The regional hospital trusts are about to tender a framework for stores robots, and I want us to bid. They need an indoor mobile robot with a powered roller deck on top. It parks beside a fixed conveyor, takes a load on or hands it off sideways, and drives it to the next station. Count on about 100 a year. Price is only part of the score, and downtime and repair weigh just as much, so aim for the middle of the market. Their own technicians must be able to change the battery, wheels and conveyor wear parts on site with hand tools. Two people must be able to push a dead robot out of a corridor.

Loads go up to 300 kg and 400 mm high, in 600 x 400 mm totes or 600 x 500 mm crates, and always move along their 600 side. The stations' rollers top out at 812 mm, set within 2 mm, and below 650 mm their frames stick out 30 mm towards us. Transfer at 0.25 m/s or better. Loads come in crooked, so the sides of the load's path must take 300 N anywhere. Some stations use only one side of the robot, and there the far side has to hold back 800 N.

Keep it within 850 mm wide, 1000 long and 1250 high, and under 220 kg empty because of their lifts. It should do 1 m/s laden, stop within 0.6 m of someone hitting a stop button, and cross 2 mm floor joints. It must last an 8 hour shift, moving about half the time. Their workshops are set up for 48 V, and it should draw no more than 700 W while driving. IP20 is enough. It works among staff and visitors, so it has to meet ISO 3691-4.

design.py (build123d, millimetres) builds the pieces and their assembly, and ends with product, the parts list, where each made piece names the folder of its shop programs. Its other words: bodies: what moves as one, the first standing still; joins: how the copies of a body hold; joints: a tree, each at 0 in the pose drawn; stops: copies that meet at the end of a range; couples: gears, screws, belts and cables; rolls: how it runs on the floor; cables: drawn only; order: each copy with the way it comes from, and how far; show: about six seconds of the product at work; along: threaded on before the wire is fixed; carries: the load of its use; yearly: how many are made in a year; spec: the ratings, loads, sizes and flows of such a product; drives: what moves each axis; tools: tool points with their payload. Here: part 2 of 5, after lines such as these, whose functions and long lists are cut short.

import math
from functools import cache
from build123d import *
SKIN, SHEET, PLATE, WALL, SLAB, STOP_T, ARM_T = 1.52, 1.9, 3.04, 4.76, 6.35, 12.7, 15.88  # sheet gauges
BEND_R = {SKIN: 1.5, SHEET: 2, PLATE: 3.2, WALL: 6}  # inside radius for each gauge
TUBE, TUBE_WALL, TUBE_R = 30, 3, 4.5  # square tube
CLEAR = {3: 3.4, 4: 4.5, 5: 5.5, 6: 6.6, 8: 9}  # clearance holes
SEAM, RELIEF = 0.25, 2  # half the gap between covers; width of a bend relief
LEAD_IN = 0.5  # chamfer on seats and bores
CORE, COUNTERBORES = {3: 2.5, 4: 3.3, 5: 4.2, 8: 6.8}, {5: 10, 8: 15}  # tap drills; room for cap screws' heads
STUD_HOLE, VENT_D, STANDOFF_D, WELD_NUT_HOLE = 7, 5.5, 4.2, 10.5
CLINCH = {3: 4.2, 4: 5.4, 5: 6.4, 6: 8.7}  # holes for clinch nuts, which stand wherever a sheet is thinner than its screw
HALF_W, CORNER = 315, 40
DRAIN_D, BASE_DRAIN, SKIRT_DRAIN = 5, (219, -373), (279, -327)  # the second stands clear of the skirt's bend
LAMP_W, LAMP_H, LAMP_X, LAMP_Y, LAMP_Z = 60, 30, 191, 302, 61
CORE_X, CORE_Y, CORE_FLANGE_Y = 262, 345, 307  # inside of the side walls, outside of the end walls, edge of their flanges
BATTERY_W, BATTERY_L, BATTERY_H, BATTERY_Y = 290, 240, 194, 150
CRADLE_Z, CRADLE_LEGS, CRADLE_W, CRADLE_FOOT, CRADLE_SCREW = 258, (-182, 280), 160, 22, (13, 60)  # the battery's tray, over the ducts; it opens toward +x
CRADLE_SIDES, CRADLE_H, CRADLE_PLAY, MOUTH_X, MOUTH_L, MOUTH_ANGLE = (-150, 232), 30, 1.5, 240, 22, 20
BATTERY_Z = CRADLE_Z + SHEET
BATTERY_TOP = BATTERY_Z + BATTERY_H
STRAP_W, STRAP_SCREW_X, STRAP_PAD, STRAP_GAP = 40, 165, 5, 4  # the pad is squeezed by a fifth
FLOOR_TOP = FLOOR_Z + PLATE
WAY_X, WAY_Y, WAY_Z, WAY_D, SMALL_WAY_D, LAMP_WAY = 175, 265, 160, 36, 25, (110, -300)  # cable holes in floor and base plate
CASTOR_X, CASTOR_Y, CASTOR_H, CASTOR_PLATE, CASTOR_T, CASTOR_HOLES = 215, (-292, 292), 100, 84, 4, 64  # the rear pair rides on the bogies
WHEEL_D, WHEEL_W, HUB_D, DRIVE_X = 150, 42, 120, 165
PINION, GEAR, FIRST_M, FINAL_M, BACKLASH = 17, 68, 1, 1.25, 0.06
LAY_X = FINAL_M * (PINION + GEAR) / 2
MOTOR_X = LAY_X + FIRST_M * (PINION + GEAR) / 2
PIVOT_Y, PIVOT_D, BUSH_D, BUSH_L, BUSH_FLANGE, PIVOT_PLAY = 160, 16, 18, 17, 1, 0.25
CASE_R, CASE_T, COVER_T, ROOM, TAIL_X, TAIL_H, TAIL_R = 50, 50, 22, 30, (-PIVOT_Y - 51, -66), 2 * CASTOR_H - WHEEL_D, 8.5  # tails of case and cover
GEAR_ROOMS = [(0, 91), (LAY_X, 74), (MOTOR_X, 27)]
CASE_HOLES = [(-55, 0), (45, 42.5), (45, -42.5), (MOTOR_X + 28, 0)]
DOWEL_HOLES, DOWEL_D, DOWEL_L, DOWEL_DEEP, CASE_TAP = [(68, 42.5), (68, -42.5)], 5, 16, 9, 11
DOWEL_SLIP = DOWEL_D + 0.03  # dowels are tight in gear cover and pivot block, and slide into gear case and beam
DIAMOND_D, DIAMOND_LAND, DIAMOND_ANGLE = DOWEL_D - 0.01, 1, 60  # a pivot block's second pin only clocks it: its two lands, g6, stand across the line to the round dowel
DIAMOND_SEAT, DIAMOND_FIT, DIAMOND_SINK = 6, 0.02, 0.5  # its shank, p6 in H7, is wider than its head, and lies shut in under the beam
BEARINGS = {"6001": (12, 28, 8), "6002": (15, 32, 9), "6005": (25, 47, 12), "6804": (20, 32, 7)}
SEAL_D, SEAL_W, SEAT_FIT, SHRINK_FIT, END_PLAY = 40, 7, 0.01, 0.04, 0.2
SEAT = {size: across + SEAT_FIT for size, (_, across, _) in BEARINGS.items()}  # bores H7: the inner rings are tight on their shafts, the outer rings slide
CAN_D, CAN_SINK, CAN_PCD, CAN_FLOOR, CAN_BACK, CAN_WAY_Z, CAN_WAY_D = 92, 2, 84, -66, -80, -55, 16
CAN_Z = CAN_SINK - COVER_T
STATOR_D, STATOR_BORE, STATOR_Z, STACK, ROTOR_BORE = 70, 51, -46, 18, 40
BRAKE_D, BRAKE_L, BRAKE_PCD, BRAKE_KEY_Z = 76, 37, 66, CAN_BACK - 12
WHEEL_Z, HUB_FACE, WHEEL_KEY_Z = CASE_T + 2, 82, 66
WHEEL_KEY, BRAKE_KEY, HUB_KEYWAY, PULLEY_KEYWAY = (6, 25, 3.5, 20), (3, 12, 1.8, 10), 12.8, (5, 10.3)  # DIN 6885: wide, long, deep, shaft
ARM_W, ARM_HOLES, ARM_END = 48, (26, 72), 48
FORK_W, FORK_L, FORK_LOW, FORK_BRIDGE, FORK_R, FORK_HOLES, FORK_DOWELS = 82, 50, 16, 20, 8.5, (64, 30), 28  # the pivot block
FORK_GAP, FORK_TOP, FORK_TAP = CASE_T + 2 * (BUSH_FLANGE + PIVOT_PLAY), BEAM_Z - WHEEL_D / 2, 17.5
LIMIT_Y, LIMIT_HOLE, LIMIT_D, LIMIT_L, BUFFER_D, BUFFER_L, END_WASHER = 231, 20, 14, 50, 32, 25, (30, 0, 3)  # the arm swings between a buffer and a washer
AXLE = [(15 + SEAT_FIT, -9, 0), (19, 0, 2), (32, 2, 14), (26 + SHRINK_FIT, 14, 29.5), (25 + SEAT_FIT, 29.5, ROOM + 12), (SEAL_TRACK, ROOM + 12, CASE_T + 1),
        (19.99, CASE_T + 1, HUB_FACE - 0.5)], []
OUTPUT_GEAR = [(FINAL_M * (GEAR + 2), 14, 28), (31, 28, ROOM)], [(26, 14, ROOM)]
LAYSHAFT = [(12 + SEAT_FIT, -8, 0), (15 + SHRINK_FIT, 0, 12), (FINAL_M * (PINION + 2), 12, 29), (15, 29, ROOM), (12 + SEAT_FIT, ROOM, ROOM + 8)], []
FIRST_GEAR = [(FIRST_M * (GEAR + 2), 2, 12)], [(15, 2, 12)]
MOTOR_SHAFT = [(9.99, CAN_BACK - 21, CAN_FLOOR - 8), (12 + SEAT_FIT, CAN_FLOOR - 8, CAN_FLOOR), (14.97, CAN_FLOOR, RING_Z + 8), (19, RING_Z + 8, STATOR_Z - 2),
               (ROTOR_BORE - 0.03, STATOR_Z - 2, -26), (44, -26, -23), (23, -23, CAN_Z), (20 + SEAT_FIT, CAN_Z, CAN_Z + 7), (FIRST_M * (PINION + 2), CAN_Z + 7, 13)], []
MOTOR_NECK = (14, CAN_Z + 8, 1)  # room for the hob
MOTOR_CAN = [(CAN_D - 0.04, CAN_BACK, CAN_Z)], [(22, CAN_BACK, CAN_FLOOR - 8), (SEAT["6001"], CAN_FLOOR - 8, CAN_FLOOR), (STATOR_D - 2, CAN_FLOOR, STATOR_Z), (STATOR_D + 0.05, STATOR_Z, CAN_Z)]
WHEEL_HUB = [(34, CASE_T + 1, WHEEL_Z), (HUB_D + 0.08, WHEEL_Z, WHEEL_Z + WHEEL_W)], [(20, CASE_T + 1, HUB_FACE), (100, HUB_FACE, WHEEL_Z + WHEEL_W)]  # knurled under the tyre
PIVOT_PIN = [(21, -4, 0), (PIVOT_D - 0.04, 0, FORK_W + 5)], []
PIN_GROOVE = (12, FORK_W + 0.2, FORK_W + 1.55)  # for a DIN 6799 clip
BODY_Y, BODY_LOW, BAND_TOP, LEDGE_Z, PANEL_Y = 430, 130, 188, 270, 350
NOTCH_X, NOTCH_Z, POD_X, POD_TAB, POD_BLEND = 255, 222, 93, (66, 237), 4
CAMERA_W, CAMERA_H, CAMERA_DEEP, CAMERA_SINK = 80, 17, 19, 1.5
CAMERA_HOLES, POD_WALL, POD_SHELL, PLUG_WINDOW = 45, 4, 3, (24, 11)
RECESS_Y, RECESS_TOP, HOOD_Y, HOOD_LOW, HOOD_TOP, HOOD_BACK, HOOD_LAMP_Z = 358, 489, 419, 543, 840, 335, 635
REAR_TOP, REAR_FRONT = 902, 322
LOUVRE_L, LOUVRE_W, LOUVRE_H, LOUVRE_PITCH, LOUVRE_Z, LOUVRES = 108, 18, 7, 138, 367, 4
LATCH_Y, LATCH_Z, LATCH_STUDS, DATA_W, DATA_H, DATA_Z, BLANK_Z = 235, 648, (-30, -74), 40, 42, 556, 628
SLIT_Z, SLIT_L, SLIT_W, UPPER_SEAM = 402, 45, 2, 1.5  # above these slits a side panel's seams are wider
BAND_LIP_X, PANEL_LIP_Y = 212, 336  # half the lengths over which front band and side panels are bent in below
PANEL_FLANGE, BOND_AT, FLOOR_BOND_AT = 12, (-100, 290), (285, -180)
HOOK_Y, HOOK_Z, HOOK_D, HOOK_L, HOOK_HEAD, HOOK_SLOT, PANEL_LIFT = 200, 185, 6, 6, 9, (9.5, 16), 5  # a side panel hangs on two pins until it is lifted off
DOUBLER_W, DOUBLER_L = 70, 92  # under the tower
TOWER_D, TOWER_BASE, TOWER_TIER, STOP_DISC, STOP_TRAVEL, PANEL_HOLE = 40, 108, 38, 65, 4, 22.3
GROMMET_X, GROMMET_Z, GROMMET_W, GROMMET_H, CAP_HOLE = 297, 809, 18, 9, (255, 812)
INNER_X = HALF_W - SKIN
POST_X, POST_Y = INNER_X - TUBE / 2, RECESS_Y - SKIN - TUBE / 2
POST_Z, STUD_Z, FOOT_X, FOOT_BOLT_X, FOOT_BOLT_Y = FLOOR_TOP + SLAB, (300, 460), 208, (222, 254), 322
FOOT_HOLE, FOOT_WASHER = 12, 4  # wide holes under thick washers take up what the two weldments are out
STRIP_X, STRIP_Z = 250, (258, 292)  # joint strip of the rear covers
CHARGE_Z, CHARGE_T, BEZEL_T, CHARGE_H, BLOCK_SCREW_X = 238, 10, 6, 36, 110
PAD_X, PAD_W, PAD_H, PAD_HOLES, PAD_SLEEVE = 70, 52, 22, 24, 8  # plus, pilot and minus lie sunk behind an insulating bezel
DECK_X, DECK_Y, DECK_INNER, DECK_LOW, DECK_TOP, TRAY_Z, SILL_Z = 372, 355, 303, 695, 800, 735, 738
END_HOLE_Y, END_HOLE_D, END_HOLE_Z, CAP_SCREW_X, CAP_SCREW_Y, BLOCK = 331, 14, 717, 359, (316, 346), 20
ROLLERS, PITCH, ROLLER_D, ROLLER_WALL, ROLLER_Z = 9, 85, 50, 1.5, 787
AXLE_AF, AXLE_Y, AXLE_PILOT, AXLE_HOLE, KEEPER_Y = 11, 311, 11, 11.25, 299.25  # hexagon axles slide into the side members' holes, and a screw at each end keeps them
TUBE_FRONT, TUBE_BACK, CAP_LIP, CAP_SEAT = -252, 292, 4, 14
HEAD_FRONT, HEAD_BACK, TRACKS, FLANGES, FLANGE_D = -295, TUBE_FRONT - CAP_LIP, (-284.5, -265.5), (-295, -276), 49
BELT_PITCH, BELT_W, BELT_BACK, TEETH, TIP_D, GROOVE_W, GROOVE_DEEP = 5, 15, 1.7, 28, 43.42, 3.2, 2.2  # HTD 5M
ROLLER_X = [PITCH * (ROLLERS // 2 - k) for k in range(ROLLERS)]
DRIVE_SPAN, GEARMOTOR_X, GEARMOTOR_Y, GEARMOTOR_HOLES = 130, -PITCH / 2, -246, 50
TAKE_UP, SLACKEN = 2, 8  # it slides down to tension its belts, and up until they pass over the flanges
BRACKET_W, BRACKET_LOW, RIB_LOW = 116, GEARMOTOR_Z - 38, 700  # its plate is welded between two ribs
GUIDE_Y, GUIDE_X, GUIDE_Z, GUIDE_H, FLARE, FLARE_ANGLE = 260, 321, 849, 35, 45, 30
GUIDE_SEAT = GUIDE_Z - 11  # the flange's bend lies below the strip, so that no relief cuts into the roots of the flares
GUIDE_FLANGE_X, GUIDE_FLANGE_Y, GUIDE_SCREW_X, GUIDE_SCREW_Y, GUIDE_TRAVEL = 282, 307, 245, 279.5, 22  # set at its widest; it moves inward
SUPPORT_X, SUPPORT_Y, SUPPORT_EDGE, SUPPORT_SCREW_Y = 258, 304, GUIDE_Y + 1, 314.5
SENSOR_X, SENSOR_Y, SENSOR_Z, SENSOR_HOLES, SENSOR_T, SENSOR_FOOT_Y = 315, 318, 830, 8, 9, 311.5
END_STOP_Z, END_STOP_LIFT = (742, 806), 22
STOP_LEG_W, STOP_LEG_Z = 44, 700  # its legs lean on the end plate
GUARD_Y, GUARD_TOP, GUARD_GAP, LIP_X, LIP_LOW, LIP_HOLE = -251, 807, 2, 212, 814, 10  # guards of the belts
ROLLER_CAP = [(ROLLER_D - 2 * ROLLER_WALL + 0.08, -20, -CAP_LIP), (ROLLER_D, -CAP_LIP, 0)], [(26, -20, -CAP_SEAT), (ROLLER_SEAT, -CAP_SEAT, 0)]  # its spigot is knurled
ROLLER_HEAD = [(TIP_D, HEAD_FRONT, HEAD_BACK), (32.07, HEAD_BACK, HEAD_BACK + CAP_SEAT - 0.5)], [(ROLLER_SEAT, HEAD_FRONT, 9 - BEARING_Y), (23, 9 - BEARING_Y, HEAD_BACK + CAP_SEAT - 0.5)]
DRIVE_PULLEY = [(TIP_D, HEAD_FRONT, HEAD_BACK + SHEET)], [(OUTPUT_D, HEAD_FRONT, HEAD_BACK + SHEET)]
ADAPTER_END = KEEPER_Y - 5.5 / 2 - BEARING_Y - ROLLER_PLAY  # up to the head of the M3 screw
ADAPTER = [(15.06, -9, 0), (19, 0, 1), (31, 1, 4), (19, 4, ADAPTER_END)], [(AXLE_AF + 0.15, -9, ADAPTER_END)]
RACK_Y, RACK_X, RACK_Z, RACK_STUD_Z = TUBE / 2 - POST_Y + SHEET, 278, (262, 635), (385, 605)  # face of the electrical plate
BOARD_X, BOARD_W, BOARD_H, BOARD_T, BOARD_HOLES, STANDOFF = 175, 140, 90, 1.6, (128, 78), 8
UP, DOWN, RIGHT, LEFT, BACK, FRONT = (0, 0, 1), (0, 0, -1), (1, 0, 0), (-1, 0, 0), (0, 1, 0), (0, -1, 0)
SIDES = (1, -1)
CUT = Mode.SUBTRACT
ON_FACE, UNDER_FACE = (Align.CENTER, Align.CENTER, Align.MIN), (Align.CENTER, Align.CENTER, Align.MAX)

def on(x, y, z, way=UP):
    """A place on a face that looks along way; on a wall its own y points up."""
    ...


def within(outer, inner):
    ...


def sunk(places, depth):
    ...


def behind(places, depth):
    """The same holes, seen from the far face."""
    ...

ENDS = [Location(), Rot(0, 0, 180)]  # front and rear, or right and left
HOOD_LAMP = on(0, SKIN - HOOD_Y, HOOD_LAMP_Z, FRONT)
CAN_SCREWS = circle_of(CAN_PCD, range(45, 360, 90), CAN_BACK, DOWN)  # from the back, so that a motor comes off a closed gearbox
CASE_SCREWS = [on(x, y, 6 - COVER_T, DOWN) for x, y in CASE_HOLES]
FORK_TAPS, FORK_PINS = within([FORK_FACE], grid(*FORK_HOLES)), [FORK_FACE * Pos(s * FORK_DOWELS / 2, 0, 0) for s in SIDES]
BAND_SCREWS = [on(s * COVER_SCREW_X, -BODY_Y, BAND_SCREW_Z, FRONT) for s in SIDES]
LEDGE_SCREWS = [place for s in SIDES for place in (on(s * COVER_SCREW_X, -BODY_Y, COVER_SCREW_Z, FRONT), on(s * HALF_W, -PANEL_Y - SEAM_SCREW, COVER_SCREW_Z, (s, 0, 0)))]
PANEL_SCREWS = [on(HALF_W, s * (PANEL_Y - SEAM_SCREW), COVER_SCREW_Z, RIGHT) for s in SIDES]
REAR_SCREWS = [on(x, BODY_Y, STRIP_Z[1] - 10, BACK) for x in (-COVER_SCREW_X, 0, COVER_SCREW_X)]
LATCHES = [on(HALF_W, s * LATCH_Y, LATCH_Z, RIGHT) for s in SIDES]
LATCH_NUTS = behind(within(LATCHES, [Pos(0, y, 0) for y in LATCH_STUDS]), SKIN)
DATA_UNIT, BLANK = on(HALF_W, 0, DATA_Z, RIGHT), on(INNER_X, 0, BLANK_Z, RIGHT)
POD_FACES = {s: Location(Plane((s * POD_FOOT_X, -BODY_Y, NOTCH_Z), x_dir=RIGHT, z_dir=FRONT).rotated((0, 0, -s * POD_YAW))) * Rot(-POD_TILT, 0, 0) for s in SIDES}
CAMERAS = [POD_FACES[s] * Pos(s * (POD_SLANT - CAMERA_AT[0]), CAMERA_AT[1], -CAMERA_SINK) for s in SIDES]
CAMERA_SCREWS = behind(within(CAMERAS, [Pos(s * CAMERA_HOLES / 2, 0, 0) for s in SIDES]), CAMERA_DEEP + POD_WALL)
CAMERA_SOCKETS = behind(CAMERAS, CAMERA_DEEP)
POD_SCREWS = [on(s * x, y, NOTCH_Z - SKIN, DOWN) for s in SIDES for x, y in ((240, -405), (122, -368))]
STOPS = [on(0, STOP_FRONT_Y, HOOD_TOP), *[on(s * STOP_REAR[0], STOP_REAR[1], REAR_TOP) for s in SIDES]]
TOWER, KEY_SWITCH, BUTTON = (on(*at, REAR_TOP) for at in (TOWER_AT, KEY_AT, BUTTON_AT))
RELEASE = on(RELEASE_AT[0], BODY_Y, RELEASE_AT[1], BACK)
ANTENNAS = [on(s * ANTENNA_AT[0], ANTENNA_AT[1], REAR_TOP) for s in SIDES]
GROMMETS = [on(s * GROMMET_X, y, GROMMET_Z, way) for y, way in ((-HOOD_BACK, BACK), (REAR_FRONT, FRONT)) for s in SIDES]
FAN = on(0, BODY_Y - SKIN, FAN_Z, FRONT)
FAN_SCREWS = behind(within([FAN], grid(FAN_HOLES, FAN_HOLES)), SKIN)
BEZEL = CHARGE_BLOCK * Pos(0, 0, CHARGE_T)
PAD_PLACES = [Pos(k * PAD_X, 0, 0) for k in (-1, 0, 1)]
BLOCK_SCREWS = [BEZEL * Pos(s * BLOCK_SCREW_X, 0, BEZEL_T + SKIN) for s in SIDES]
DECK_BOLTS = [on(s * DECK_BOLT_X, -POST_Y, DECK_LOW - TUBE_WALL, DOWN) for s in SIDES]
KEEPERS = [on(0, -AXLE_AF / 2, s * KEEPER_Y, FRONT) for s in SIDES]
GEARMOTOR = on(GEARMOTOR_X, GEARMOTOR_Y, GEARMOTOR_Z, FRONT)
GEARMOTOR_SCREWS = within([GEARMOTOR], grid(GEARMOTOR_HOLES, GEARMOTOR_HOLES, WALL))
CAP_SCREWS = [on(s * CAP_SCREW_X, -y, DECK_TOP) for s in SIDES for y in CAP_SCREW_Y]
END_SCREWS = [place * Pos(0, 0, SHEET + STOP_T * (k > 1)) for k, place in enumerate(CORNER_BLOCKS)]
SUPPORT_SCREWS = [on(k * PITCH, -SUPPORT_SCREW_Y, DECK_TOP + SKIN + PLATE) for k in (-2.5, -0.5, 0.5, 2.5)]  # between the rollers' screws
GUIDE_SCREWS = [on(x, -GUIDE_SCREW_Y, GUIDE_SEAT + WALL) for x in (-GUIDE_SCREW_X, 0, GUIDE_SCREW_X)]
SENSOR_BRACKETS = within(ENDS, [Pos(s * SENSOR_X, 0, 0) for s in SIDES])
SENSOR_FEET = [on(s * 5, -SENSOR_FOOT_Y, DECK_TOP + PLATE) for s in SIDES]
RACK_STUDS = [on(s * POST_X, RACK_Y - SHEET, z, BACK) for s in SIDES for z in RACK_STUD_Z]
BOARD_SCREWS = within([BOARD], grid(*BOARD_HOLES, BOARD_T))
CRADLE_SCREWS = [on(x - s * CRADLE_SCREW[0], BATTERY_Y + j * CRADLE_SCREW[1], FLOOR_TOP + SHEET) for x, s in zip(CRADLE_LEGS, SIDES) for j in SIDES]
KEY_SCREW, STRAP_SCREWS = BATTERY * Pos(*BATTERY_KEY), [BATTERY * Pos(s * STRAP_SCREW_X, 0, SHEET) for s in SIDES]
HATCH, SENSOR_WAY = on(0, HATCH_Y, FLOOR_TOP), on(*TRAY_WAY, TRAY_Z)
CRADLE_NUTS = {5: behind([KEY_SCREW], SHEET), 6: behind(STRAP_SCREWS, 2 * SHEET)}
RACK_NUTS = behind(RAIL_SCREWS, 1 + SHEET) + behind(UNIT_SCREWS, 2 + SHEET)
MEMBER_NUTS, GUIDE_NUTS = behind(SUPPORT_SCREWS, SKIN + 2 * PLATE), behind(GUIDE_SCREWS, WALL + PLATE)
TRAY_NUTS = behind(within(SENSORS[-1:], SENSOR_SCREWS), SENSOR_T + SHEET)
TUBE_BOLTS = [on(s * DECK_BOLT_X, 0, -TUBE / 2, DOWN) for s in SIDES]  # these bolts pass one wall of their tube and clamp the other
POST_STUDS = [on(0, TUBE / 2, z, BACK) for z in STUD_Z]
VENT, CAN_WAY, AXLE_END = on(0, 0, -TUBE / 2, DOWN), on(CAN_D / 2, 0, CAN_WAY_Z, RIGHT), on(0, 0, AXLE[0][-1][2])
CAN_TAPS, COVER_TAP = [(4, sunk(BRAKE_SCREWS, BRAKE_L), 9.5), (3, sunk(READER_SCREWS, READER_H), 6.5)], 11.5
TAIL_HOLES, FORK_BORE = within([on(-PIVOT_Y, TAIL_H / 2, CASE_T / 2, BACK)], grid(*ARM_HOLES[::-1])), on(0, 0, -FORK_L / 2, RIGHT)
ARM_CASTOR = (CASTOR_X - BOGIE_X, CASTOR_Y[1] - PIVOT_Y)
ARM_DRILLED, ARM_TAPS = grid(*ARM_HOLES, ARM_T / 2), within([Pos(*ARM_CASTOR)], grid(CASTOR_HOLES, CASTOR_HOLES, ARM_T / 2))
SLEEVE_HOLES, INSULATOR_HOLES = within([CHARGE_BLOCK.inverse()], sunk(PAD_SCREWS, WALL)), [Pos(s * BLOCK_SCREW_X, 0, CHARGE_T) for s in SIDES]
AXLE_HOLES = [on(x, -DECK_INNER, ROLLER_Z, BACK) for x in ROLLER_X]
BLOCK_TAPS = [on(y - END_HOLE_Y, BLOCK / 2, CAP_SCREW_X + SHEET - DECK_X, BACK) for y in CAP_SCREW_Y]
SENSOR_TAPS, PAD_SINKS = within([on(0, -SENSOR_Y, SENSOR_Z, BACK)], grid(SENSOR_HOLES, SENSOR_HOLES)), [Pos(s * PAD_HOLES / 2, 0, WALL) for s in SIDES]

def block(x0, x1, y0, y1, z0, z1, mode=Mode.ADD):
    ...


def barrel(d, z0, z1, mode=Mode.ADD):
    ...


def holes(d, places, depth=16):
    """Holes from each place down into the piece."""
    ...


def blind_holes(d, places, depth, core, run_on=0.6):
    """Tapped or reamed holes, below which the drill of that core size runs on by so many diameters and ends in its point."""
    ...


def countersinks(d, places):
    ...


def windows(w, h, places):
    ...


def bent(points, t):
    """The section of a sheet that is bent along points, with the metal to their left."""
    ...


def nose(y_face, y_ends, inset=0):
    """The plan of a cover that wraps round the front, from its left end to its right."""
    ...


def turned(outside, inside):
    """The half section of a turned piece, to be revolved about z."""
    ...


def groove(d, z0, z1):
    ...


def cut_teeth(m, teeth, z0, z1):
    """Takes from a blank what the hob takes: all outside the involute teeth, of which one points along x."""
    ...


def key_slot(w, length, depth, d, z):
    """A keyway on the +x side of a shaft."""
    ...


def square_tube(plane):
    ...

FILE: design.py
def make_battery_tray():
    with BuildPart() as tray:
        left, right = CRADLE_LEGS
        legs = [(left - CRADLE_FOOT, FLOOR_TOP), (left, FLOOR_TOP), (left, CRADLE_Z), (right, CRADLE_Z), (right, FLOOR_TOP), (right + CRADLE_FOOT, FLOOR_TOP)]
        extrude(Plane.XZ.offset(-BATTERY_Y) * bent(legs, SHEET), amount=CRADLE_W / 2, both=True)
        inner, top, root = BATTERY_L / 2 + CRADLE_PLAY, CRADLE_Z + CRADLE_H, BATTERY_Z + BEND_R[SHEET] + RELIEF
        front, rear = (BATTERY_Y - s * (inner + SHEET) for s in SIDES)
        extrude(Plane.YZ.offset(CRADLE_SIDES[0]) * bent([(front, top), (front, CRADLE_Z), (rear, CRADLE_Z), (rear, top)], SHEET), amount=CRADLE_SIDES[1] - CRADLE_SIDES[0], dir=RIGHT)
        mouth = [(CRADLE_SIDES[1] - 1, inner), (MOUTH_X, inner), (MOUTH_X + MOUTH_L * math.cos(math.radians(MOUTH_ANGLE)), inner + MOUTH_L * math.sin(math.radians(MOUTH_ANGLE)))]
        for s in SIDES:
            extrude(Plane.XY.offset(root) * bent([(x, BATTERY_Y + s * y) for x, y in mouth[::s]], SHEET), amount=top - root, dir=UP)
        holes(CLEAR[5], CRADLE_SCREWS)
        for d, nuts in CRADLE_NUTS.items():
            holes(CLINCH[d], nuts)
    return tray.part


def make_battery_strap():
    with BuildPart() as strap:
        x, tip, top = BATTERY_W / 2 + 1.5, STRAP_SCREW_X + 12, BATTERY_TOP + STRAP_GAP
        section = bent([(-tip, BATTERY_Z), (-x, BATTERY_Z), (-x, top), (x, top), (x, BATTERY_Z), (tip, BATTERY_Z)], SHEET)
        extrude(Plane.XZ.offset(-BATTERY_Y) * section, amount=STRAP_W / 2, both=True)
        holes(CLEAR[6], STRAP_SCREWS)
    return strap.part


# ================================================================ drive
def rocker_outline(tail_x):
    """The side of gear case and cover; the case's tail takes the pivot and the bogie's arm."""
    with BuildSketch() as side:
        with Locations((MOTOR_X / 2, 0)):
            SlotCenterToCenter(MOTOR_X, 2 * CASE_R)
        with Locations((tail_x / 2, 0)):
            Rectangle(-tail_x, TAIL_H)
        fillet(side.vertices().filter_by(lambda v: tail_x + 1 < v.X < -CASE_R / 2), TAIL_R)
        fillet(side.vertices().group_by(Axis.X)[0], 1)
    return side.sketch


def gear_room():
    with BuildSketch() as room:
        for x, d in GEAR_ROOMS:
            with Locations((x, 0)):
                Circle(d / 2)
    return room.sketch


# Seats (x, diameter, z of the mouth, z of the floor), and the diameters among them that are fits.
FITS, SEAT_LEAD = (*SEAT.values(), BUSH_D, SEAL_D, CAN_D), 0.3
CASE_SEATS = [(0, SEAT["6005"], ROOM, ROOM + 12), (0, SEAL_D, CASE_T, ROOM + 12), (LAY_X, SEAT["6001"], ROOM, ROOM + 8), (LAY_X, 21, ROOM + 8, ROOM + 10)]
BUSH_SEATS = [(-PIVOT_Y, BUSH_D, mouth, CASE_T / 2) for mouth in (0, CASE_T)]
COVER_SEATS = [(0, SEAT["6002"], 0, -9 - END_PLAY), (0, 24, -9 - END_PLAY, -11), (LAY_X, SEAT["6001"], 0, -8 - END_PLAY), (LAY_X, 21, -8 - END_PLAY, -10), (MOTOR_X, 27, 0, -COVER_T)]
MOTOR_SEATS = [(MOTOR_X, CAN_D, -COVER_T, CAN_Z), (MOTOR_X, SEAT["6804"], CAN_Z, CAN_Z + 7 + END_PLAY)]


def seats(rows):
    for x, d, mouth, floor in rows:
        place = on(x, 0, mouth, DOWN if floor > mouth else UP)
        holes(d, [place], abs(floor - mouth))
        if d in FITS:
            with Locations(place):
                Cone(d / 2, d / 2 + SEAT_LEAD, SEAT_LEAD, align=UNDER_FACE, mode=CUT)


@cache
def make_gear_case():
    with BuildPart() as case:
        extrude(rocker_outline(TAIL_X[0]), amount=CASE_T, dir=UP)
        extrude(gear_room(), amount=ROOM, dir=UP, mode=CUT)
        seats(CASE_SEATS + BUSH_SEATS)
        blind_holes(5, [on(x, y, 0, DOWN) for x, y in CASE_HOLES], CASE_TAP, CORE[5])  # tapped
        blind_holes(DOWEL_SLIP, [on(x, y, 0, DOWN) for x, y in DOWEL_HOLES], DOWEL_DEEP, DOWEL_D - 0.2)  # reamed
        holes(CLEAR[8], TAIL_HOLES, TAIL_H)
    return case.part


@cache
def make_gear_cover():
    with BuildPart() as cover:
        extrude(rocker_outline(TAIL_X[1]), amount=COVER_T, dir=DOWN)
        seats(COVER_SEATS + MOTOR_SEATS)
        holes(CLEAR[5], CASE_SCREWS, COVER_T)
        holes(COUNTERBORES[5], behind(CASE_SCREWS, 0), COVER_T)
        blind_holes(4, within([Pos(MOTOR_X, 0, CAN_Z - CAN_BACK)], CAN_SCREWS), COVER_TAP, CORE[4])  # tapped
        holes(DOWEL_D, [on(x, y, 0) for x, y in DOWEL_HOLES], COVER_T)  # reamed
    return cover.part


@cache
def make_axle():
    with BuildPart() as axle:
        revolve(turned(*AXLE), Axis.Z)
        key_slot(*WHEEL_KEY, WHEEL_KEY_Z)
        blind_holes(8, [AXLE_END], 16, CORE[8])  # tapped
    return axle.part


@cache
def make_output_gear():
    with BuildPart() as gear:
        revolve(turned(*OUTPUT_GEAR), Axis.Z)
        cut_teeth(FINAL_M, GEAR, *OUTPUT_GEAR[0][0][1:])
    return gear.part


@cache
def make_layshaft():
    with BuildPart() as shaft:
        revolve(turned(*LAYSHAFT), Axis.Z)
        cut_teeth(FINAL_M, PINION, *LAYSHAFT[0][2][1:])
    return shaft.part


@cache
def make_first_gear():
    with BuildPart() as gear:
        revolve(turned(*FIRST_GEAR), Axis.Z)
        cut_teeth(FIRST_M, GEAR, *FIRST_GEAR[0][0][1:])
    return gear.part


@cache
def make_motor_shaft():
    with BuildPart() as shaft:
        revolve(turned(*MOTOR_SHAFT), Axis.Z)
        groove(*MOTOR_NECK)
        cut_teeth(FIRST_M, PINION, MOTOR_NECK[2], MOTOR_SHAFT[0][-1][2])
        key_slot(*BRAKE_KEY, BRAKE_KEY_Z)
    return shaft.part


@cache
def make_motor_can():
    with BuildPart() as can:
        revolve(turned(*MOTOR_CAN), Axis.Z)
        for d, places, depth in CAN_TAPS:
            blind_holes(d, places, depth, CORE[d])
        holes(CLEAR[4], CAN_SCREWS, CAN_Z - CAN_BACK)
        holes(CAN_WAY_D, [CAN_WAY], 15)  # for the motor and encoder cables
    return can.part


@cache
def make_wheel_hub():
    with BuildPart() as hub:
        revolve(turned(*WHEEL_HUB), Axis.Z)
        block(0, HUB_KEYWAY, -WHEEL_KEY[0] / 2, WHEEL_KEY[0] / 2, CASE_T, HUB_FACE, CUT)
    return hub.part


@cache
def make_pivot_pin():
    with BuildPart() as pin:
        revolve(turned(*PIVOT_PIN), Axis.Z)
        groove(*PIN_GROOVE)
    return pin.part


@cache
def make_bogie_arm():
    with BuildPart() as arm:
        with BuildSketch(Plane.XY.offset(-ARM_T / 2)) as plan:
            w, (x, y), seat = ARM_W / 2, ARM_CASTOR, CASTOR_PLATE / 2
            Polygon((-w, -ARM_END), (w, -ARM_END), (w, ARM_END), (x + seat, y - seat), (x + seat, y + seat), (-w, y + seat), align=None)
            fillet(plan.vertices(), 6)
            with Locations((0, LIMIT_Y - PIVOT_Y)):
                Circle(LIMIT_HOLE / 2, mode=CUT)
        extrude(amount=ARM_T)
        holes(CLEAR[8], ARM_DRILLED)
        holes(8, ARM_TAPS)  # tapped
    return arm.part


def fork_outline():
    with BuildSketch() as front:
        half = [(FORK_GAP / 2, FORK_TOP - FORK_BRIDGE), (FORK_GAP / 2, -FORK_LOW), (FORK_W / 2, -FORK_LOW), (FORK_W / 2, FORK_TOP)]
        Polygon(*half, *[(-x, y) for x, y in half[::-1]], align=None)
        fillet(front.vertices().group_by(Axis.Y)[1], FORK_R)
        chamfer(front.vertices().group_by(Axis.Y)[0].filter_by(lambda v: abs(v.X) < FORK_GAP / 2 + 1), 1)  # leads the bushes in
        chamfer(front.vertices().group_by(Axis.Y)[0].filter_by(lambda v: abs(v.X) > FORK_W / 2 - 1), 5)
    return front.sketch


@cache
def make_pivot_block():  # both ears are of one piece, so that their gap is milled and their bore is reamed in line
    with BuildPart() as fork:
        extrude(fork_outline(), amount=FORK_L, dir=DOWN)
        holes(PIVOT_D, sunk([FORK_BORE], -FORK_W / 2), FORK_W)  # reamed
        blind_holes(8, FORK_TAPS, FORK_TAP, CORE[8])  # tapped
        for d, place in zip((DOWEL_D, DIAMOND_SEAT), FORK_PINS):
            blind_holes(d, [place], DOWEL_DEEP, d - 0.2, 0.1)  # reamed
    return fork.part


# ================================================================ cabinet
@cache
def make_post():
    with BuildPart() as post:
        extrude(square_tube(Plane.XY.offset(POST_Z)), amount=DECK_LOW - TUBE - POST_Z)
        holes(STUD_HOLE, POST_STUDS, TUBE)
    return post.part


def make_cross_tube():
    with BuildPart() as tube:
        extrude(square_tube(Plane.YZ), amount=INNER_X, both=True)
        holes(COUNTERBORES[8], TUBE_BOLTS, TUBE / 2)
        holes(CLEAR[8], TUBE_BOLTS, TUBE)
    return tube.part


def make_long_tube():
    with BuildPart() as tube:
        extrude(square_tube(Plane.XZ), amount=POST_Y - TUBE / 2, both=True)
        holes(VENT_D, [VENT])  # vent for welding
    return tube.part


@cache
def make_foot():
    with BuildPart() as foot:
        block(FOOT_X, INNER_X - 0.5, -CORE_FLANGE_Y, -POST_Y - TUBE / 2, -SLAB / 2, SLAB / 2)
        fillet(foot.edges().filter_by(Axis.Z), 3)
        holes(FOOT_HOLE, [on(x, -FOOT_BOLT_Y, SLAB / 2) for x in FOOT_BOLT_X])
    return foot.part


def wrap(z0, z1, y_ends=PANEL_Y + SEAM):
    """A band of skin round the front."""
    extrude(Plane.XY.offset(z0) * bent(nose(BODY_Y, y_ends), SKIN), amount=z1 - z0, dir=UP)


def make_front_band():
    with BuildPart() as band:
        wrap(BODY_LOW, BAND_TOP - SEAM)
        root = BODY_LOW + SKIN + BEND_R[SKIN]
        block(-BAND_LIP_X - RELIEF, BAND_LIP_X + RELIEF, -BODY_Y, SKIN - BODY_Y, BODY_LOW, root + 1, CUT)
        extrude(Plane.YZ * bent([(-BODY_Y, root + 2), (-BODY_Y, BODY_LOW), (PANEL_FLANGE - BODY_Y, BODY_LOW)], SKIN), amount=BAND_LIP_X, both=True)
        holes(CLEAR[4], BAND_SCREWS)
    return band.part


def make_ledge_cover():
    with BuildPart() as cover:
        wrap(BAND_TOP + SEAM, LEDGE_Z)
        root = NOTCH_Z - SKIN - BEND_R[SKIN]
        block(-NOTCH_X, NOTCH_X, -BODY_Y, -RECESS_Y, root - 1, LEDGE_Z, CUT)
        shelf = [(-RECESS_Y, LEDGE_Z), (-RECESS_Y, NOTCH_Z), (-BODY_Y, NOTCH_Z), (-BODY_Y, root - 2)]
        extrude(Plane.YZ * bent(shelf, SKIN), amount=NOTCH_X - SKIN, both=True)
        for s in SIDES:  # the notch's back wall stands between the pods only
            block(s * (POD_X + 8), s * NOTCH_X, -RECESS_Y - 2.5, -PANEL_Y, root, LEDGE_Z, CUT)
        holes(CLEAR[4], LEDGE_SCREWS)
        holes(CLEAR[4], POD_SCREWS)
    return cover.part


@cache
def make_ledge_cap():
    with BuildPart() as cap:
        with BuildSketch(Plane.XY.offset(-SKIN / 2)) as plan:
            Polygon((NOTCH_X, SKIN - BODY_Y), *nose(BODY_Y, RECESS_Y, SKIN)[3:], (NOTCH_X, -RECESS_Y), align=None)
            fillet(plan.vertices().filter_by(lambda v: v.X > NOTCH_X + 1 and v.Y < -RECESS_Y - 1), BEND_R[SKIN])
        extrude(amount=SKIN)
    return cap.part


def pod_wedge(inset):
    """A block less what lies before the camera's face; when it is inset, it stays open below and behind."""
    with BuildPart() as wedge:
        block(POD_TAB[0], NOTCH_X - SEAM - inset, inset - BODY_Y, -RECESS_Y - SEAM, NOTCH_Z, LEDGE_Z - inset)
        split(bisect_by=Plane(POD_FACES[1]).offset(-inset), keep=Keep.BOTTOM)
    return wedge.part


@cache
def make_right_pod():
    outside, inside = pod_wedge(0), pod_wedge(POD_SHELL)
    with BuildPart() as pod:
        add(outside)
        face = pod.faces().filter_by(Plane(POD_FACES[1]))[0]
        fillet([face.edges().sort_by(Axis.Z)[-1], face.edges().sort_by(Axis.Y)[0]], POD_BLEND)
        with BuildPart(mode=CUT):  # hollow, round the camera's cup and the screws' bosses
            add(inside)
            with BuildSketch(Plane(CAMERAS[0]).offset(CAMERA_SINK)):
                SlotOverall(CAMERA_W + 2 * POD_SHELL, CAMERA_H + 2 * POD_SHELL)
            extrude(amount=-CAMERA_SINK - CAMERA_DEEP - POD_WALL, mode=CUT)
            holes(10, POD_SCREWS[:2], LEDGE_Z - NOTCH_Z + SKIN)
        with BuildSketch(Plane.XZ.offset(RECESS_Y + SEAM)):  # the tab that lies on the notch's back wall
            Polygon((POD_TAB[0], NOTCH_Z), (POD_X, NOTCH_Z), (POD_X + 36, LEDGE_Z), (POD_X, LEDGE_Z), POD_TAB, align=None)
        extrude(amount=POD_SHELL)
        block(0, POD_X + 10, -RECESS_Y - 1.6, -RECESS_Y, NOTCH_Z, NOTCH_Z + 1.6, CUT)  # clears the wall's bend
        with BuildSketch(Plane(CAMERAS[0])) as pocket:
            SlotOverall(CAMERA_W + 0.8, CAMERA_H + 0.8)
        extrude(amount=-CAMERA_DEEP, mode=CUT)
        extrude(pocket.sketch, amount=CAMERA_SINK + 0.5, taper=-45, mode=CUT)
        holes(CLEAR[3] + 0.2, CAMERA_SCREWS[:2], POD_WALL)
        with BuildSketch(Plane(CAMERA_SOCKETS[0])):  # a USB-C plug goes in from the open back
            RectangleRounded(*PLUG_WINDOW, 3)
        extrude(amount=POD_WALL + 1, mode=CUT)
        holes(2.8, sunk(POD_SCREWS[:2], SKIN), 14)
    return pod.part


def make_left_pod():
    with BuildPart() as pod:
        add(mirror(make_right_pod(), Plane.YZ, mode=Mode.PRIVATE))
    return pod.part


def make_recess_panel():
    with BuildPart() as panel:
        plan = [(-HALF_W, -PANEL_Y - SEAM), (-HALF_W, -RECESS_Y), (HALF_W, -RECESS_Y), (HALF_W, -PANEL_Y - SEAM)]
        extrude(Plane.XY.offset(LEDGE_Z + 2 * SEAM) * bent(plan, SKIN), amount=RECESS_TOP - LEDGE_Z - 2 * SEAM, dir=UP)
    return panel.part


def housing_foot(y_lip):
    """The foot under a housing's lip, by which the rail support's screws hold it"""
    root = DECK_TOP + SKIN + BEND_R[SKIN]
    block(-SUPPORT_X - RELIEF, SUPPORT_X + RELIEF, y_lip - SKIN, y_lip, DECK_TOP, root + 1, CUT)
    extrude(Plane.YZ * bent([(y_lip - SKIN, root + 2), (y_lip - SKIN, DECK_TOP), (-SUPPORT_Y, DECK_TOP)], SKIN), amount=SUPPORT_X, both=True)


HOOD_SIDE = [(-HOOD_BACK, HOOD_TOP), (-HOOD_Y, HOOD_TOP), (-HOOD_Y, HOOD_LOW), (-RECESS_Y, RECESS_TOP)]

def make_hood():
    with BuildPart() as hood:
        extrude(Plane.YZ * bent([(-HOOD_BACK, DECK_TOP + 2 * SEAM), *HOOD_SIDE], SKIN), amount=INNER_X, both=True)
        housing_foot(-HOOD_BACK)
        windows(LAMP_W, LAMP_H, [HOOD_LAMP])
        holes(PANEL_HOLE, STOPS[:1])
        windows(GROMMET_W, GROMMET_H, GROMMETS[:2])
        holes(CLEAR[4], SUPPORT_SCREWS)
    return hood.part


@cache
def make_hood_cheek():
    with BuildPart() as cheek:
        with BuildSketch(Plane.YZ.offset(-SKIN / 2)) as side:
            gap = 2 * SEAM
            Polygon(*HOOD_SIDE, (-PANEL_Y - SEAM, RECESS_TOP), (-PANEL_Y - SEAM, DECK_LOW - gap), (-DECK_Y - gap, DECK_LOW - gap),
                    (-DECK_Y - gap, DECK_TOP + gap), (-HOOD_BACK, DECK_TOP + gap), align=None)
            fillet([side.vertices().sort_by_distance(corner)[0] for corner in HOOD_SIDE[:3]], BEND_R[SKIN] + SKIN)
        extrude(amount=SKIN)
    return cheek.part


# The rear covers are drawn like the front ones, and turned round.
def at_front(places):
    return within(ENDS[1:], places)


def make_rear_band():
    with BuildPart() as band:
        wrap(BODY_LOW, LEDGE_Z - SEAM)
        holes(CLEAR[4], LEDGE_SCREWS)
        windows(2 * PAD_X + PAD_W + 6, PAD_H + 6, at_front([BEZEL * Pos(0, 0, BEZEL_T)]))
        holes(CLEAR[5], at_front(BLOCK_SCREWS))
    return band.part


def make_joint_strip():
    with BuildPart() as strip:
        block(-STRIP_X, STRIP_X, SKIN - BODY_Y, SKIN + WALL - BODY_Y, *STRIP_Z)
        holes(4, at_front(REAR_SCREWS))  # tapped
    return strip.part


def make_rear_cover():
    with BuildPart() as cover:
        wrap(LEDGE_Z + SEAM, REAR_TOP, REAR_FRONT)
        block(-HALF_W, HALF_W, -PANEL_Y - SEAM, 0, LEDGE_Z, DECK_LOW, CUT)
        block(-HALF_W, HALF_W, -DECK_Y - 2 * SEAM, 0, DECK_LOW - 2 * SEAM, DECK_TOP + 2 * SEAM, CUT)
        holes(CLEAR[4], at_front(REAR_SCREWS + FAN_SCREWS))
        holes(PANEL_HOLE, at_front([RELEASE]))
        with BuildSketch(Plane(at_front([FAN])[0])):  # fan grille
            for row in range(-5, 6):
                with Locations((0, 10 * row)):
                    SlotOverall(2 * round(math.sqrt(56**2 - (10 * row) ** 2)), 5)
        extrude(amount=-SKIN, mode=CUT)
    return cover.part


def make_rear_cap():
    with BuildPart() as cap:
        extrude(Plane.YZ * bent([(-REAR_FRONT, DECK_TOP + 2 * SEAM), (-REAR_FRONT, REAR_TOP), (-BODY_Y, REAR_TOP)], SKIN), amount=INNER_X, both=True)
        with BuildSketch() as plan:  # it lies inside the rear cover
            Polygon(*nose(BODY_Y, REAR_FRONT, SKIN), align=None)
            fillet(plan.vertices().filter_by(lambda v: v.Y < -REAR_FRONT - 1), BEND_R[SKIN])
        extrude(amount=REAR_TOP, mode=Mode.INTERSECT)
        housing_foot(-REAR_FRONT)
        holes(PANEL_HOLE, at_front([*STOPS[1:], TOWER, KEY_SWITCH, BUTTON]))
        holes(6.5, at_front(ANTENNAS))  # SMA bulkheads
        windows(GROMMET_W, GROMMET_H, at_front(GROMMETS[2:]))
        holes(DRAIN_D, [on(s * CAP_HOLE[0], -REAR_FRONT, CAP_HOLE[1], BACK) for s in SIDES], SKIN)
        holes(CLEAR[4], SUPPORT_SCREWS)
    return cap.part


def make_tower_doubler():  # takes a knock on the tower off the thin cap
    with BuildPart() as doubler:
        with BuildSketch():
            RectangleRounded(DOUBLER_W, DOUBLER_L, 4)
            Circle(PANEL_HOLE / 2, mode=CUT)
        extrude(amount=PLATE)
    return doubler.part


def louvre():
    """The room under a louvre's hood, which opens downward."""
    with BuildPart() as wedge:
        with BuildSketch(Plane.YZ):
            Polygon((-LOUVRE_W / 2, 0), (LOUVRE_W / 2, 0), (-LOUVRE_W / 2, LOUVRE_H), align=None)
        extrude(amount=LOUVRE_L / 2, both=True)
        with BuildSketch(Plane.XZ):
            Trapezoid(LOUVRE_L, LOUVRE_H, 45, align=(Align.CENTER, Align.MIN))
        extrude(amount=LOUVRE_W, both=True, mode=Mode.INTERSECT)
    return wedge.part


LOUVRE_PLACES = [on(HALF_W, LOUVRE_PITCH * (k - (LOUVRES - 1) / 2), LOUVRE_Z, RIGHT) for k in range(LOUVRES)]
PANEL_TOP, PANEL_ROOT = DECK_LOW - 2 * SEAM - PANEL_LIFT, BODY_LOW + SKIN + BEND_R[SKIN] + RELIEF


def make_side_panel(formed=True):
    with BuildPart() as panel:
        section = [(HALF_W - PANEL_FLANGE, BODY_LOW), (HALF_W, BODY_LOW), (HALF_W, PANEL_TOP)]
        extrude(Plane.XZ * bent(section, SKIN), amount=PANEL_LIP_Y, both=True)
        for s in SIDES:  # its ends run on past the flange, beyond a relief
            block(INNER_X, HALF_W, s * PANEL_LIP_Y, s * (PANEL_Y - SEAM), BODY_LOW, PANEL_TOP)
        with BuildSketch(Plane.YZ.offset(INNER_X)):
            with Locations(*[(s * (PANEL_LIP_Y + RELIEF / 2), BODY_LOW) for s in SIDES]):
                SlotOverall(2 * (PANEL_ROOT - BODY_LOW), RELIEF, rotation=90)
        extrude(amount=SKIN, mode=CUT)
        holes(CLEAR[4], PANEL_SCREWS)
        windows(LAMP_W, LAMP_H, [BLANK])
        windows(DATA_W - 4, DATA_H - 4, [DATA_UNIT])
        windows(22, 42, within(LATCHES, [Pos(0, 10, 0)]))
        holes(CLEAR[4], LATCH_NUTS)
        if formed:
            for s in SIDES:
                block(INNER_X, HALF_W, s * (PANEL_Y - SLIT_L), s * PANEL_Y, SLIT_Z - SLIT_W / 2, SLIT_Z + SLIT_W / 2, CUT)
                block(INNER_X, HALF_W, s * (PANEL_Y - SEAM - UPPER_SEAM), s * PANEL_Y, SLIT_Z, PANEL_TOP, CUT)
            hood = louvre()
            with Locations(*LOUVRE_PLACES):
                add(hood)
            with Locations(*sunk(LOUVRE_PLACES, SKIN)):
                add(hood, mode=CUT)
    return panel.part


def make_charge_block():
    with BuildPart() as insulator:
        with BuildSketch():
            RectangleRounded(2 * BLOCK_SCREW_X + 22, CHARGE_H, 4)
        extrude(amount=CHARGE_T)
        holes(CLEAR[5], INSULATOR_HOLES)
        holes(PAD_SLEEVE + 0.2, SLEEVE_HOLES)  # brass sleeves take the screws' force, so that no contact presses on plastic
    return insulator.part


def make_charge_bezel():
    with BuildPart() as bezel:
        with BuildSketch():
            RectangleRounded(2 * BLOCK_SCREW_X + 22, CHARGE_H, 4)
            with Locations(*PAD_PLACES):
                RectangleRounded(PAD_W + 1, PAD_H + 1, 4, mode=CUT)
        extrude(amount=BEZEL_T)
        holes(CLEAR[5], INSULATOR_HOLES)
    return bezel.part


@cache
def make_charge_pad():
    with BuildPart() as pad:
        with BuildSketch():
            RectangleRounded(PAD_W, PAD_H, 4)
        extrude(amount=WALL)
        countersinks(5, PAD_SINKS)
    return pad.part


def make_electrical_plate():
    with BuildPart() as plate:
        block(-RACK_X, RACK_X, RACK_Y - SHEET, RACK_Y, *RACK_Z)
        for z in RACK_STUD_Z:  # ears that reach the posts
            block(-POST_X - 10, POST_X + 10, RACK_Y - SHEET, RACK_Y, z - 20, z + 20)
        fillet(plate.edges().filter_by(Axis.Y), 3)
        holes(STUD_HOLE, behind(RACK_STUDS, 0))
        holes(CLINCH[4], RACK_NUTS)
        holes(STANDOFF_D, BOARD_SCREWS)  # for the clinch standoffs
    return plate.part


def make_interface_board():
    with BuildPart() as board:
        with BuildSketch():
            Rectangle(BOARD_W, BOARD_H)
            with GridLocations(*BOARD_HOLES, 2, 2):
                Circle(1.6, mode=CUT)
        extrude(amount=BOARD_T)
    return board.part


# ================================================================ deck
def make_side_member(broached=True):
    with BuildPart() as member:
        edge = SHEET - DECK_Y
        extrude(Plane.YZ * bent([(edge, DECK_LOW), (-DECK_INNER, DECK_LOW), (-DECK_INNER, DECK_TOP), (edge, DECK_TOP)], PLATE), amount=DECK_X - SHEET, both=True)
        chamfer(member.edges().filter_by(Axis.Z).group_by(Axis.Y)[0], BEND_R[SHEET])  # inside the end plates' bends
        countersinks(3, CAP_SCREWS)
        holes(AXLE_PILOT, AXLE_HOLES, PLATE)  # drilled in one jig after bending, they hold the belts' centres
        if broached:
            with BuildSketch(*[Plane(place) for place in AXLE_HOLES]):
                RegularPolygon(AXLE_HOLE / 2, 6, major_radius=False)
            extrude(amount=-PLATE, mode=CUT)
        holes(CLEAR[8], sunk(DECK_BOLTS, TUBE_WALL), PLATE)
        holes(CLINCH[4], MEMBER_NUTS)
        holes(3, within(SENSOR_BRACKETS[:2], SENSOR_FEET))  # tapped
    return member.part


def make_tray():
    with BuildPart() as tray:
        low = TRAY_Z - 27
        extrude(Plane.YZ * bent([(DECK_INNER, low), (DECK_INNER, TRAY_Z), (-DECK_INNER, TRAY_Z), (-DECK_INNER, low)], SHEET), amount=DECK_X - 6, both=True)
        with BuildSketch(Plane.XY.offset(TRAY_Z)):  # the drive belts rise here
            with Locations((GEARMOTOR_X, sum(TRACKS) / 2)):
                RectangleRounded(BRACKET_W - 6, 40, 4)
        extrude(amount=-SHEET, mode=CUT)
        holes(SMALL_WAY_D, [SENSOR_WAY])
        holes(CLINCH[3], TRAY_NUTS)
    return tray.part


def make_belt_guard():  # a comb between the belts and the load's way
    with BuildPart() as guard:
        with BuildSketch(Plane.XZ.offset(-GUARD_Y)) as comb:
            with Locations((0, (TRAY_Z + GUARD_TOP) / 2)):
                Rectangle(2 * ROLLER_X[1], GUARD_TOP - TRAY_Z)
            with Locations(*[(x, ROLLER_Z + ROLLER_D / 2) for x in ROLLER_X]):
                SlotCenterToCenter(ROLLER_D, ROLLER_D + 2 * GUARD_GAP, rotation=90, mode=CUT)
            fillet(comb.vertices().group_by(Axis.Y)[-1], 2)
        extrude(amount=PLATE)
    return guard.part


def make_guard_lip():  # closes the gap over the comb
    with BuildPart() as lip:
        top = GUIDE_SEAT - PLATE
        extrude(Plane.YZ * bent([(-SUPPORT_EDGE, LIP_LOW), (-SUPPORT_EDGE, top), (-GUIDE_SCREW_Y - 16, top)], SHEET), amount=LIP_X, both=True)
        holes(LIP_HOLE, GUIDE_SCREWS[1:2])  # round the clinch nut
    return lip.part


def make_end_plate():
    with BuildPart() as plate:
        wing = HALF_W + 4 * SEAM
        extrude(Plane.XY.offset(DECK_LOW) * bent([(wing, -DECK_Y), (DECK_X, -DECK_Y), (DECK_X, DECK_Y), (wing, DECK_Y)], SHEET), amount=DECK_TOP - DECK_LOW, dir=UP)
        root = SHEET + BEND_R[SHEET] + 1
        block(wing, DECK_X, -DECK_INNER, DECK_INNER, SILL_Z - root, DECK_TOP, CUT)
        block(wing, DECK_X, -DECK_INNER, DECK_INNER, DECK_LOW, DECK_LOW + root, CUT)
        section = [(wing, DECK_LOW), (DECK_X, DECK_LOW), (DECK_X, SILL_Z), (DECK_X - 12, SILL_Z)]  # its lower flange keeps hands from the belts
        extrude(Plane.XZ * bent(section, SHEET), amount=DECK_INNER - RELIEF, both=True)
        holes(END_HOLE_D, [on(DECK_X, s * END_HOLE_Y, END_HOLE_Z, RIGHT) for s in SIDES])
        holes(CLEAR[5], END_SCREWS[:2])
    return plate.part


@cache
def make_corner_block():
    with BuildPart() as corner:
        Box(CAP_SCREW_Y[1] - CAP_SCREW_Y[0] + 10, BLOCK, BLOCK, align=UNDER_FACE)
        holes(5, [Location()], BLOCK)  # tapped
        holes(3, BLOCK_TAPS, BLOCK)  # tapped
    return corner.part


STOP_SLOTS = [place * Pos(0, -END_STOP_LIFT / 2, 0) for place in END_SCREWS[2:]]


def make_end_stop(slotted=True):
    with BuildPart() as stop:
        with BuildSketch(Plane.YZ.offset(-DECK_X - STOP_T)) as face:
            (low, top), y = END_STOP_Z, DECK_Y - 5
            half = [(y - STOP_LEG_W, low), (y - STOP_LEG_W, STOP_LEG_Z), (y, STOP_LEG_Z), (y, top)]
            Polygon(*half, *[(-a, b) for a, b in half[::-1]], align=None)
            fillet(face.vertices(), 3)
        extrude(amount=STOP_T)
        if slotted:
            with BuildSketch(*[Plane(place) for place in STOP_SLOTS]):  # it rises in these slots
                SlotCenterToCenter(END_STOP_LIFT - 0.5, CLEAR[5], rotation=90)
            extrude(amount=-STOP_T, mode=CUT)
    return stop.part


@cache
def make_roller_tube():
    with BuildPart() as tube:
        barrel(ROLLER_D, TUBE_FRONT, TUBE_BACK)
        barrel(ROLLER_D - 2 * ROLLER_WALL, TUBE_FRONT, TUBE_BACK, CUT)
    return tube.part


@cache
def make_roller_axle():
    with BuildPart() as axle:
        with BuildSketch():
            RegularPolygon(AXLE_AF / 2, 6, major_radius=False)
        extrude(amount=AXLE_Y, both=True)
        holes(3, KEEPERS)  # tapped
    return axle.part


@cache
def make_roller_cap():
    with BuildPart() as cap:
        revolve(turned(*ROLLER_CAP), Axis.Z)
    return cap.part


def pulley_section():
    """Toothed bar for HTD 5M belts; one groove lies on x."""
    with BuildSketch() as section:
        Circle(TIP_D / 2)
        with PolarLocations(TIP_D / 2, TEETH):
            SlotOverall(2 * GROOVE_DEEP, GROOVE_W, mode=CUT)
    return section.sketch


def toothed(outside, inside):
    """A length of toothed bar, turned to these steps; the teeth stay as drawn."""
    extrude(Pos(0, 0, outside[0][1]) * pulley_section(), amount=outside[-1][2] - outside[0][1], dir=UP)
    revolve(turned([(TIP_D + 4, *outside[0][1:]), *outside[1:]], inside), Axis.Z, mode=Mode.INTERSECT)


@cache
def make_roller_head():
    with BuildPart() as head:
        toothed(*ROLLER_HEAD)
        with BuildSketch(Plane.XZ):  # leads the teeth into the belts
            Polygon((TIP_D / 2 - LEAD_IN, HEAD_FRONT), (TIP_D / 2 + LEAD_IN, HEAD_FRONT), (TIP_D / 2 + LEAD_IN, HEAD_FRONT + 2 * LEAD_IN), align=None)
        revolve(axis=Axis.Z, mode=CUT)
    return head.part


def make_drive_pulley():
    with BuildPart() as pulley:
        toothed(*DRIVE_PULLEY)
        block(0, PULLEY_KEYWAY[1], -PULLEY_KEYWAY[0] / 2, PULLEY_KEYWAY[0] / 2, HEAD_FRONT, GEARMOTOR_Y, CUT)
    return pulley.part


@cache
def make_belt_flange():
    with BuildPart() as flange:
        with BuildSketch():
            Circle(FLANGE_D / 2)
            Circle(TIP_D / 2 + 0.04, mode=CUT)  # bonded over the teeth
        extrude(amount=SHEET)
    return flange.part


@cache
def make_adapter():  # carries a 6002 bearing on the axle; its disc is the labyrinth
    with BuildPart() as adapter:
        revolve(turned(*ADAPTER), Axis.Z)
        socket(ADAPTER[1][0][0], ADAPTER_END, ADAPTER_END - ADAPTER[1][0][1])
    return adapter.part


def make_motor_bracket():
    with BuildPart() as bracket:
        block(GEARMOTOR_X - BRACKET_W / 2, GEARMOTOR_X + BRACKET_W / 2, GEARMOTOR_Y - WALL, GEARMOTOR_Y, BRACKET_LOW, TRAY_Z - SHEET)
        middle = Pos(0, (SLACKEN - TAKE_UP) / 2, 0)
        with BuildSketch(*[Plane(place * middle) for place in GEARMOTOR_SCREWS]):
            SlotCenterToCenter(TAKE_UP + SLACKEN, CLEAR[5], rotation=90)
        extrude(amount=-WALL, mode=CUT)
        with BuildSketch(Plane(GEARMOTOR * middle)):
            SlotCenterToCenter(TAKE_UP + SLACKEN, 40.5, rotation=90)
        extrude(amount=WALL, mode=CUT)
    return bracket.part


@cache
def make_motor_rib():  # leads the belts' pull to both side members
    with BuildPart() as rib:
        with BuildSketch(Plane.YZ.offset(-PLATE / 2)) as side:
            y, top = DECK_INNER - SHEET - SEAM, TRAY_Z - SHEET
            Polygon((-y, top), (-y, RIB_LOW), (GEARMOTOR_Y - 12, BRACKET_LOW), (GEARMOTOR_Y + 20, BRACKET_LOW), (GEARMOTOR_Y + 140, RIB_LOW), (y, RIB_LOW), (y, top), align=None)
            fillet(side.vertices(), 3)
        extrude(amount=PLATE)
    return rib.part


def make_rail_support():
    with BuildPart() as support:
        foot = DECK_TOP + SKIN
        section = [(2 - REAR_FRONT, foot), (-SUPPORT_Y, foot), (-SUPPORT_Y, GUIDE_SEAT - PLATE), (-SUPPORT_EDGE, GUIDE_SEAT - PLATE)]
        extrude(Plane.YZ * bent(section, PLATE), amount=SUPPORT_X, both=True)
        holes(CLEAR[4], SUPPORT_SCREWS)
        holes(CLINCH[5], GUIDE_NUTS)
    return support.part


def make_guide_rail():
    with BuildPart() as rail:
        tip = (GUIDE_X + FLARE * math.cos(math.radians(FLARE_ANGLE)), -GUIDE_Y - FLARE * math.sin(math.radians(FLARE_ANGLE)))
        extrude(Plane.XY.offset(GUIDE_Z) * bent([tip, (GUIDE_X, -GUIDE_Y), (-GUIDE_X, -GUIDE_Y), (-tip[0], tip[1])], WALL), amount=GUIDE_H, dir=UP)
        fillet(rail.edges().filter_by(lambda e: abs(e.length - WALL) < 0.01 and abs(e.center().X) > GUIDE_X + FLARE / 2), 3)
        extrude(Plane.YZ * bent([(-GUIDE_FLANGE_Y, GUIDE_SEAT), (-GUIDE_Y, GUIDE_SEAT), (-GUIDE_Y, GUIDE_Z + 1)], WALL), amount=GUIDE_FLANGE_X, both=True)
        with BuildSketch(*[Plane(place * Pos(0, -GUIDE_TRAVEL / 2, 0)) for place in GUIDE_SCREWS]):
            SlotCenterToCenter(GUIDE_TRAVEL - 0.5, CLEAR[5], rotation=90)
        extrude(amount=-WALL, mode=CUT)  # slots for the guide screws
    return rail.part


@cache
def make_sensor_bracket():
    with BuildPart() as bracket:
        y = -SENSOR_Y - PLATE
        extrude(Plane.YZ * bent([(y, SENSOR_Z + 10), (y, DECK_TOP), (-SUPPORT_Y, DECK_TOP)], PLATE), amount=10, both=True)
        holes(3, SENSOR_TAPS)  # tapped
        holes(CLEAR[3], SENSOR_FEET)
    return bracket.part


# ================================================================ bought: fasteners and machine parts
HEADS = {"ISO4762": {3: (5.5, 3, 2.5), 4: (7, 4, 3), 5: (8.5, 5, 4), 8: (13, 8, 6)},  # across, high, key
         "ISO7380": {3: (5.7, 1.65, 2), 4: (7.6, 2.2, 2.5), 5: (9.5, 2.75, 3), 6: (10.5, 3.3, 4)},
         "ISO10642": {3: (6.72, 1.86, 2), 5: (11.2, 3.1, 3)}, "TAPPING": {3.5: (6.6, 2.9, 2)}}
LOCK_NUTS = {4: (7, 3.2, 5), 5: (8, 4.7, 6.2), 8: (13, 6.8, 9.2)}  # ISO 10511: flats, thread, height
FLANGE_NUTS = {4: (7, 4.6, 10), 5: (8, 5, 11.8), 8: (13, 8, 17.9)}  # DIN 6923: flats, height, flange
CLINCH_BODIES = {3: (6.3, 1.5), 4: (7.9, 2), 5: (8.7, 2), 6: (11, 4)}  # across, high
WELD_NUT_H, GROMMET_WALL, GROMMET_LIP = 6.5, 3, 2


def socket(key, z, depth):
    with BuildSketch(Plane.XY.offset(z)) as hexagon:
        RegularPolygon(key / 2, 6, major_radius=False)
    extrude(hexagon.sketch, amount=-depth, mode=CUT)


@cache
def make_screw(standard, d, length):
    across, high, key = HEADS[standard][d]
    with BuildPart() as screw:
        barrel(d, -length, 0)
        if standard == "ISO10642":
            Cone(d / 2, across / 2, high, align=UNDER_FACE)
        else:
            barrel(across, 0, high)
            fillet(screw.edges().sort_by(Axis.Z)[-1], high * (0.1 if standard == "ISO4762" else 0.8))
        socket(key, high * (standard != "ISO10642"), 0.55 * high)
    return screw.part


@cache
def make_nut(d, flats, high, *collars):
    with BuildPart() as nut:
        with BuildSketch():
            RegularPolygon(flats / 2, 6, major_radius=False)
        extrude(amount=high)
        for collar in collars:
            barrel(*collar)
        Cylinder(d / 2, 40, mode=CUT)
    return nut.part


def make_lock_nut(d):
    flats, thread, high = LOCK_NUTS[d]
    return make_nut(d, flats, thread, (0.9 * flats, thread, high))


def make_flange_nut(d):
    flats, high, flange = FLANGE_NUTS[d]
    return make_nut(d, flats, high, (flange, 0, 0.2 * d))


def make_flange_screw(d, length):
    flats, high, flange = FLANGE_NUTS[d]
    with BuildPart() as screw:
        with BuildSketch():
            RegularPolygon(flats / 2, 6, major_radius=False)
        extrude(amount=high)
        barrel(flange, 0, 0.2 * d)
        barrel(d, -length, 0)
    return screw.part


def make_weld_nut():
    return make_nut(8, 14, WELD_NUT_H, (WELD_NUT_HOLE - 0.1, -0.9, 0))


def make_clinch_nut(d):
    across, high = CLINCH_BODIES[d]
    return make_sleeve(d, (CLINCH[d], -0.9, 0), (across, 0, high))


def make_weld_stud(d, length):
    return make_sleeve(0, (d + 1.5, 0, 1), (d, 1, length))


@cache
def make_sleeve(bore, *steps):
    """Washers, bushes, pins, rings and the like: a bore, and outside steps (diameter, from z, to z)."""
    with BuildPart() as sleeve:
        for step in steps:
            barrel(*step)
        if bore:
            Cylinder(bore / 2, 400, mode=CUT)
    return sleeve.part


@cache
def make_diamond_pin():
    with BuildPart() as pin:
        revolve(turned([(DIAMOND_SEAT + DIAMOND_FIT, 0, DOWEL_L / 2), (DIAMOND_D, DOWEL_L / 2, DOWEL_L)], []), Axis.Z)
        with BuildSketch(Plane.XY.offset(DOWEL_L / 2)):
            slope = math.tan(math.radians(DIAMOND_ANGLE / 2))
            waist = DIAMOND_LAND / 2 + slope * math.sqrt(DIAMOND_D**2 - DIAMOND_LAND**2) / 2
            Circle(DOWEL_D)
            Polygon((waist, 0), (0, waist / slope), (-waist, 0), (0, -waist / slope), align=None, mode=CUT)
        extrude(amount=DOWEL_L / 2, mode=CUT)
    return pin.part


def make_ring(size, outer):
    d, across, wide = BEARINGS[size]
    race = d + 0.32 * (across - d)
    return make_sleeve(race + 0.6, (across, 0, wide)) if outer else make_sleeve(d, (race, 0, wide))


@cache
def make_key(w, length, depth, d):
    with BuildPart() as key:
        with BuildSketch(Plane((d / 2 - depth, 0, 0), x_dir=UP, z_dir=RIGHT)):
            SlotOverall(length, w)
        extrude(amount=w)
    return key.part


def make_e_clip():
    with BuildPart() as clip:
        barrel(23, 0, 1.3)
        barrel(PIN_GROOVE[0], 0, 1.3, CUT)
        block(0, 12, -5.2, 5.2, 0, 1.3, CUT)
    return clip.part


def make_tyre():
    with BuildPart() as tyre:
        barrel(WHEEL_D, WHEEL_Z, WHEEL_Z + WHEEL_W)
        fillet(tyre.edges().filter_by(GeomType.CIRCLE), 4)
        barrel(HUB_D, WHEEL_Z, WHEEL_Z + WHEEL_W, CUT)
    return tyre.part


def make_windings():
    with BuildPart() as windings:
        for z in (STATOR_Z - 5, STATOR_Z + STACK):
            barrel(STATOR_D - 4, z, z + 5)
        barrel(STATOR_BORE + 2.6, CAN_FLOOR, 0, CUT)
        with Locations((0, 0, STATOR_Z - 5), (0, 0, STATOR_Z + STACK + 5)):
            with PolarLocations(30, 18):
                Box(8, 1, 7, mode=CUT)  # between the coils
    return windings.part
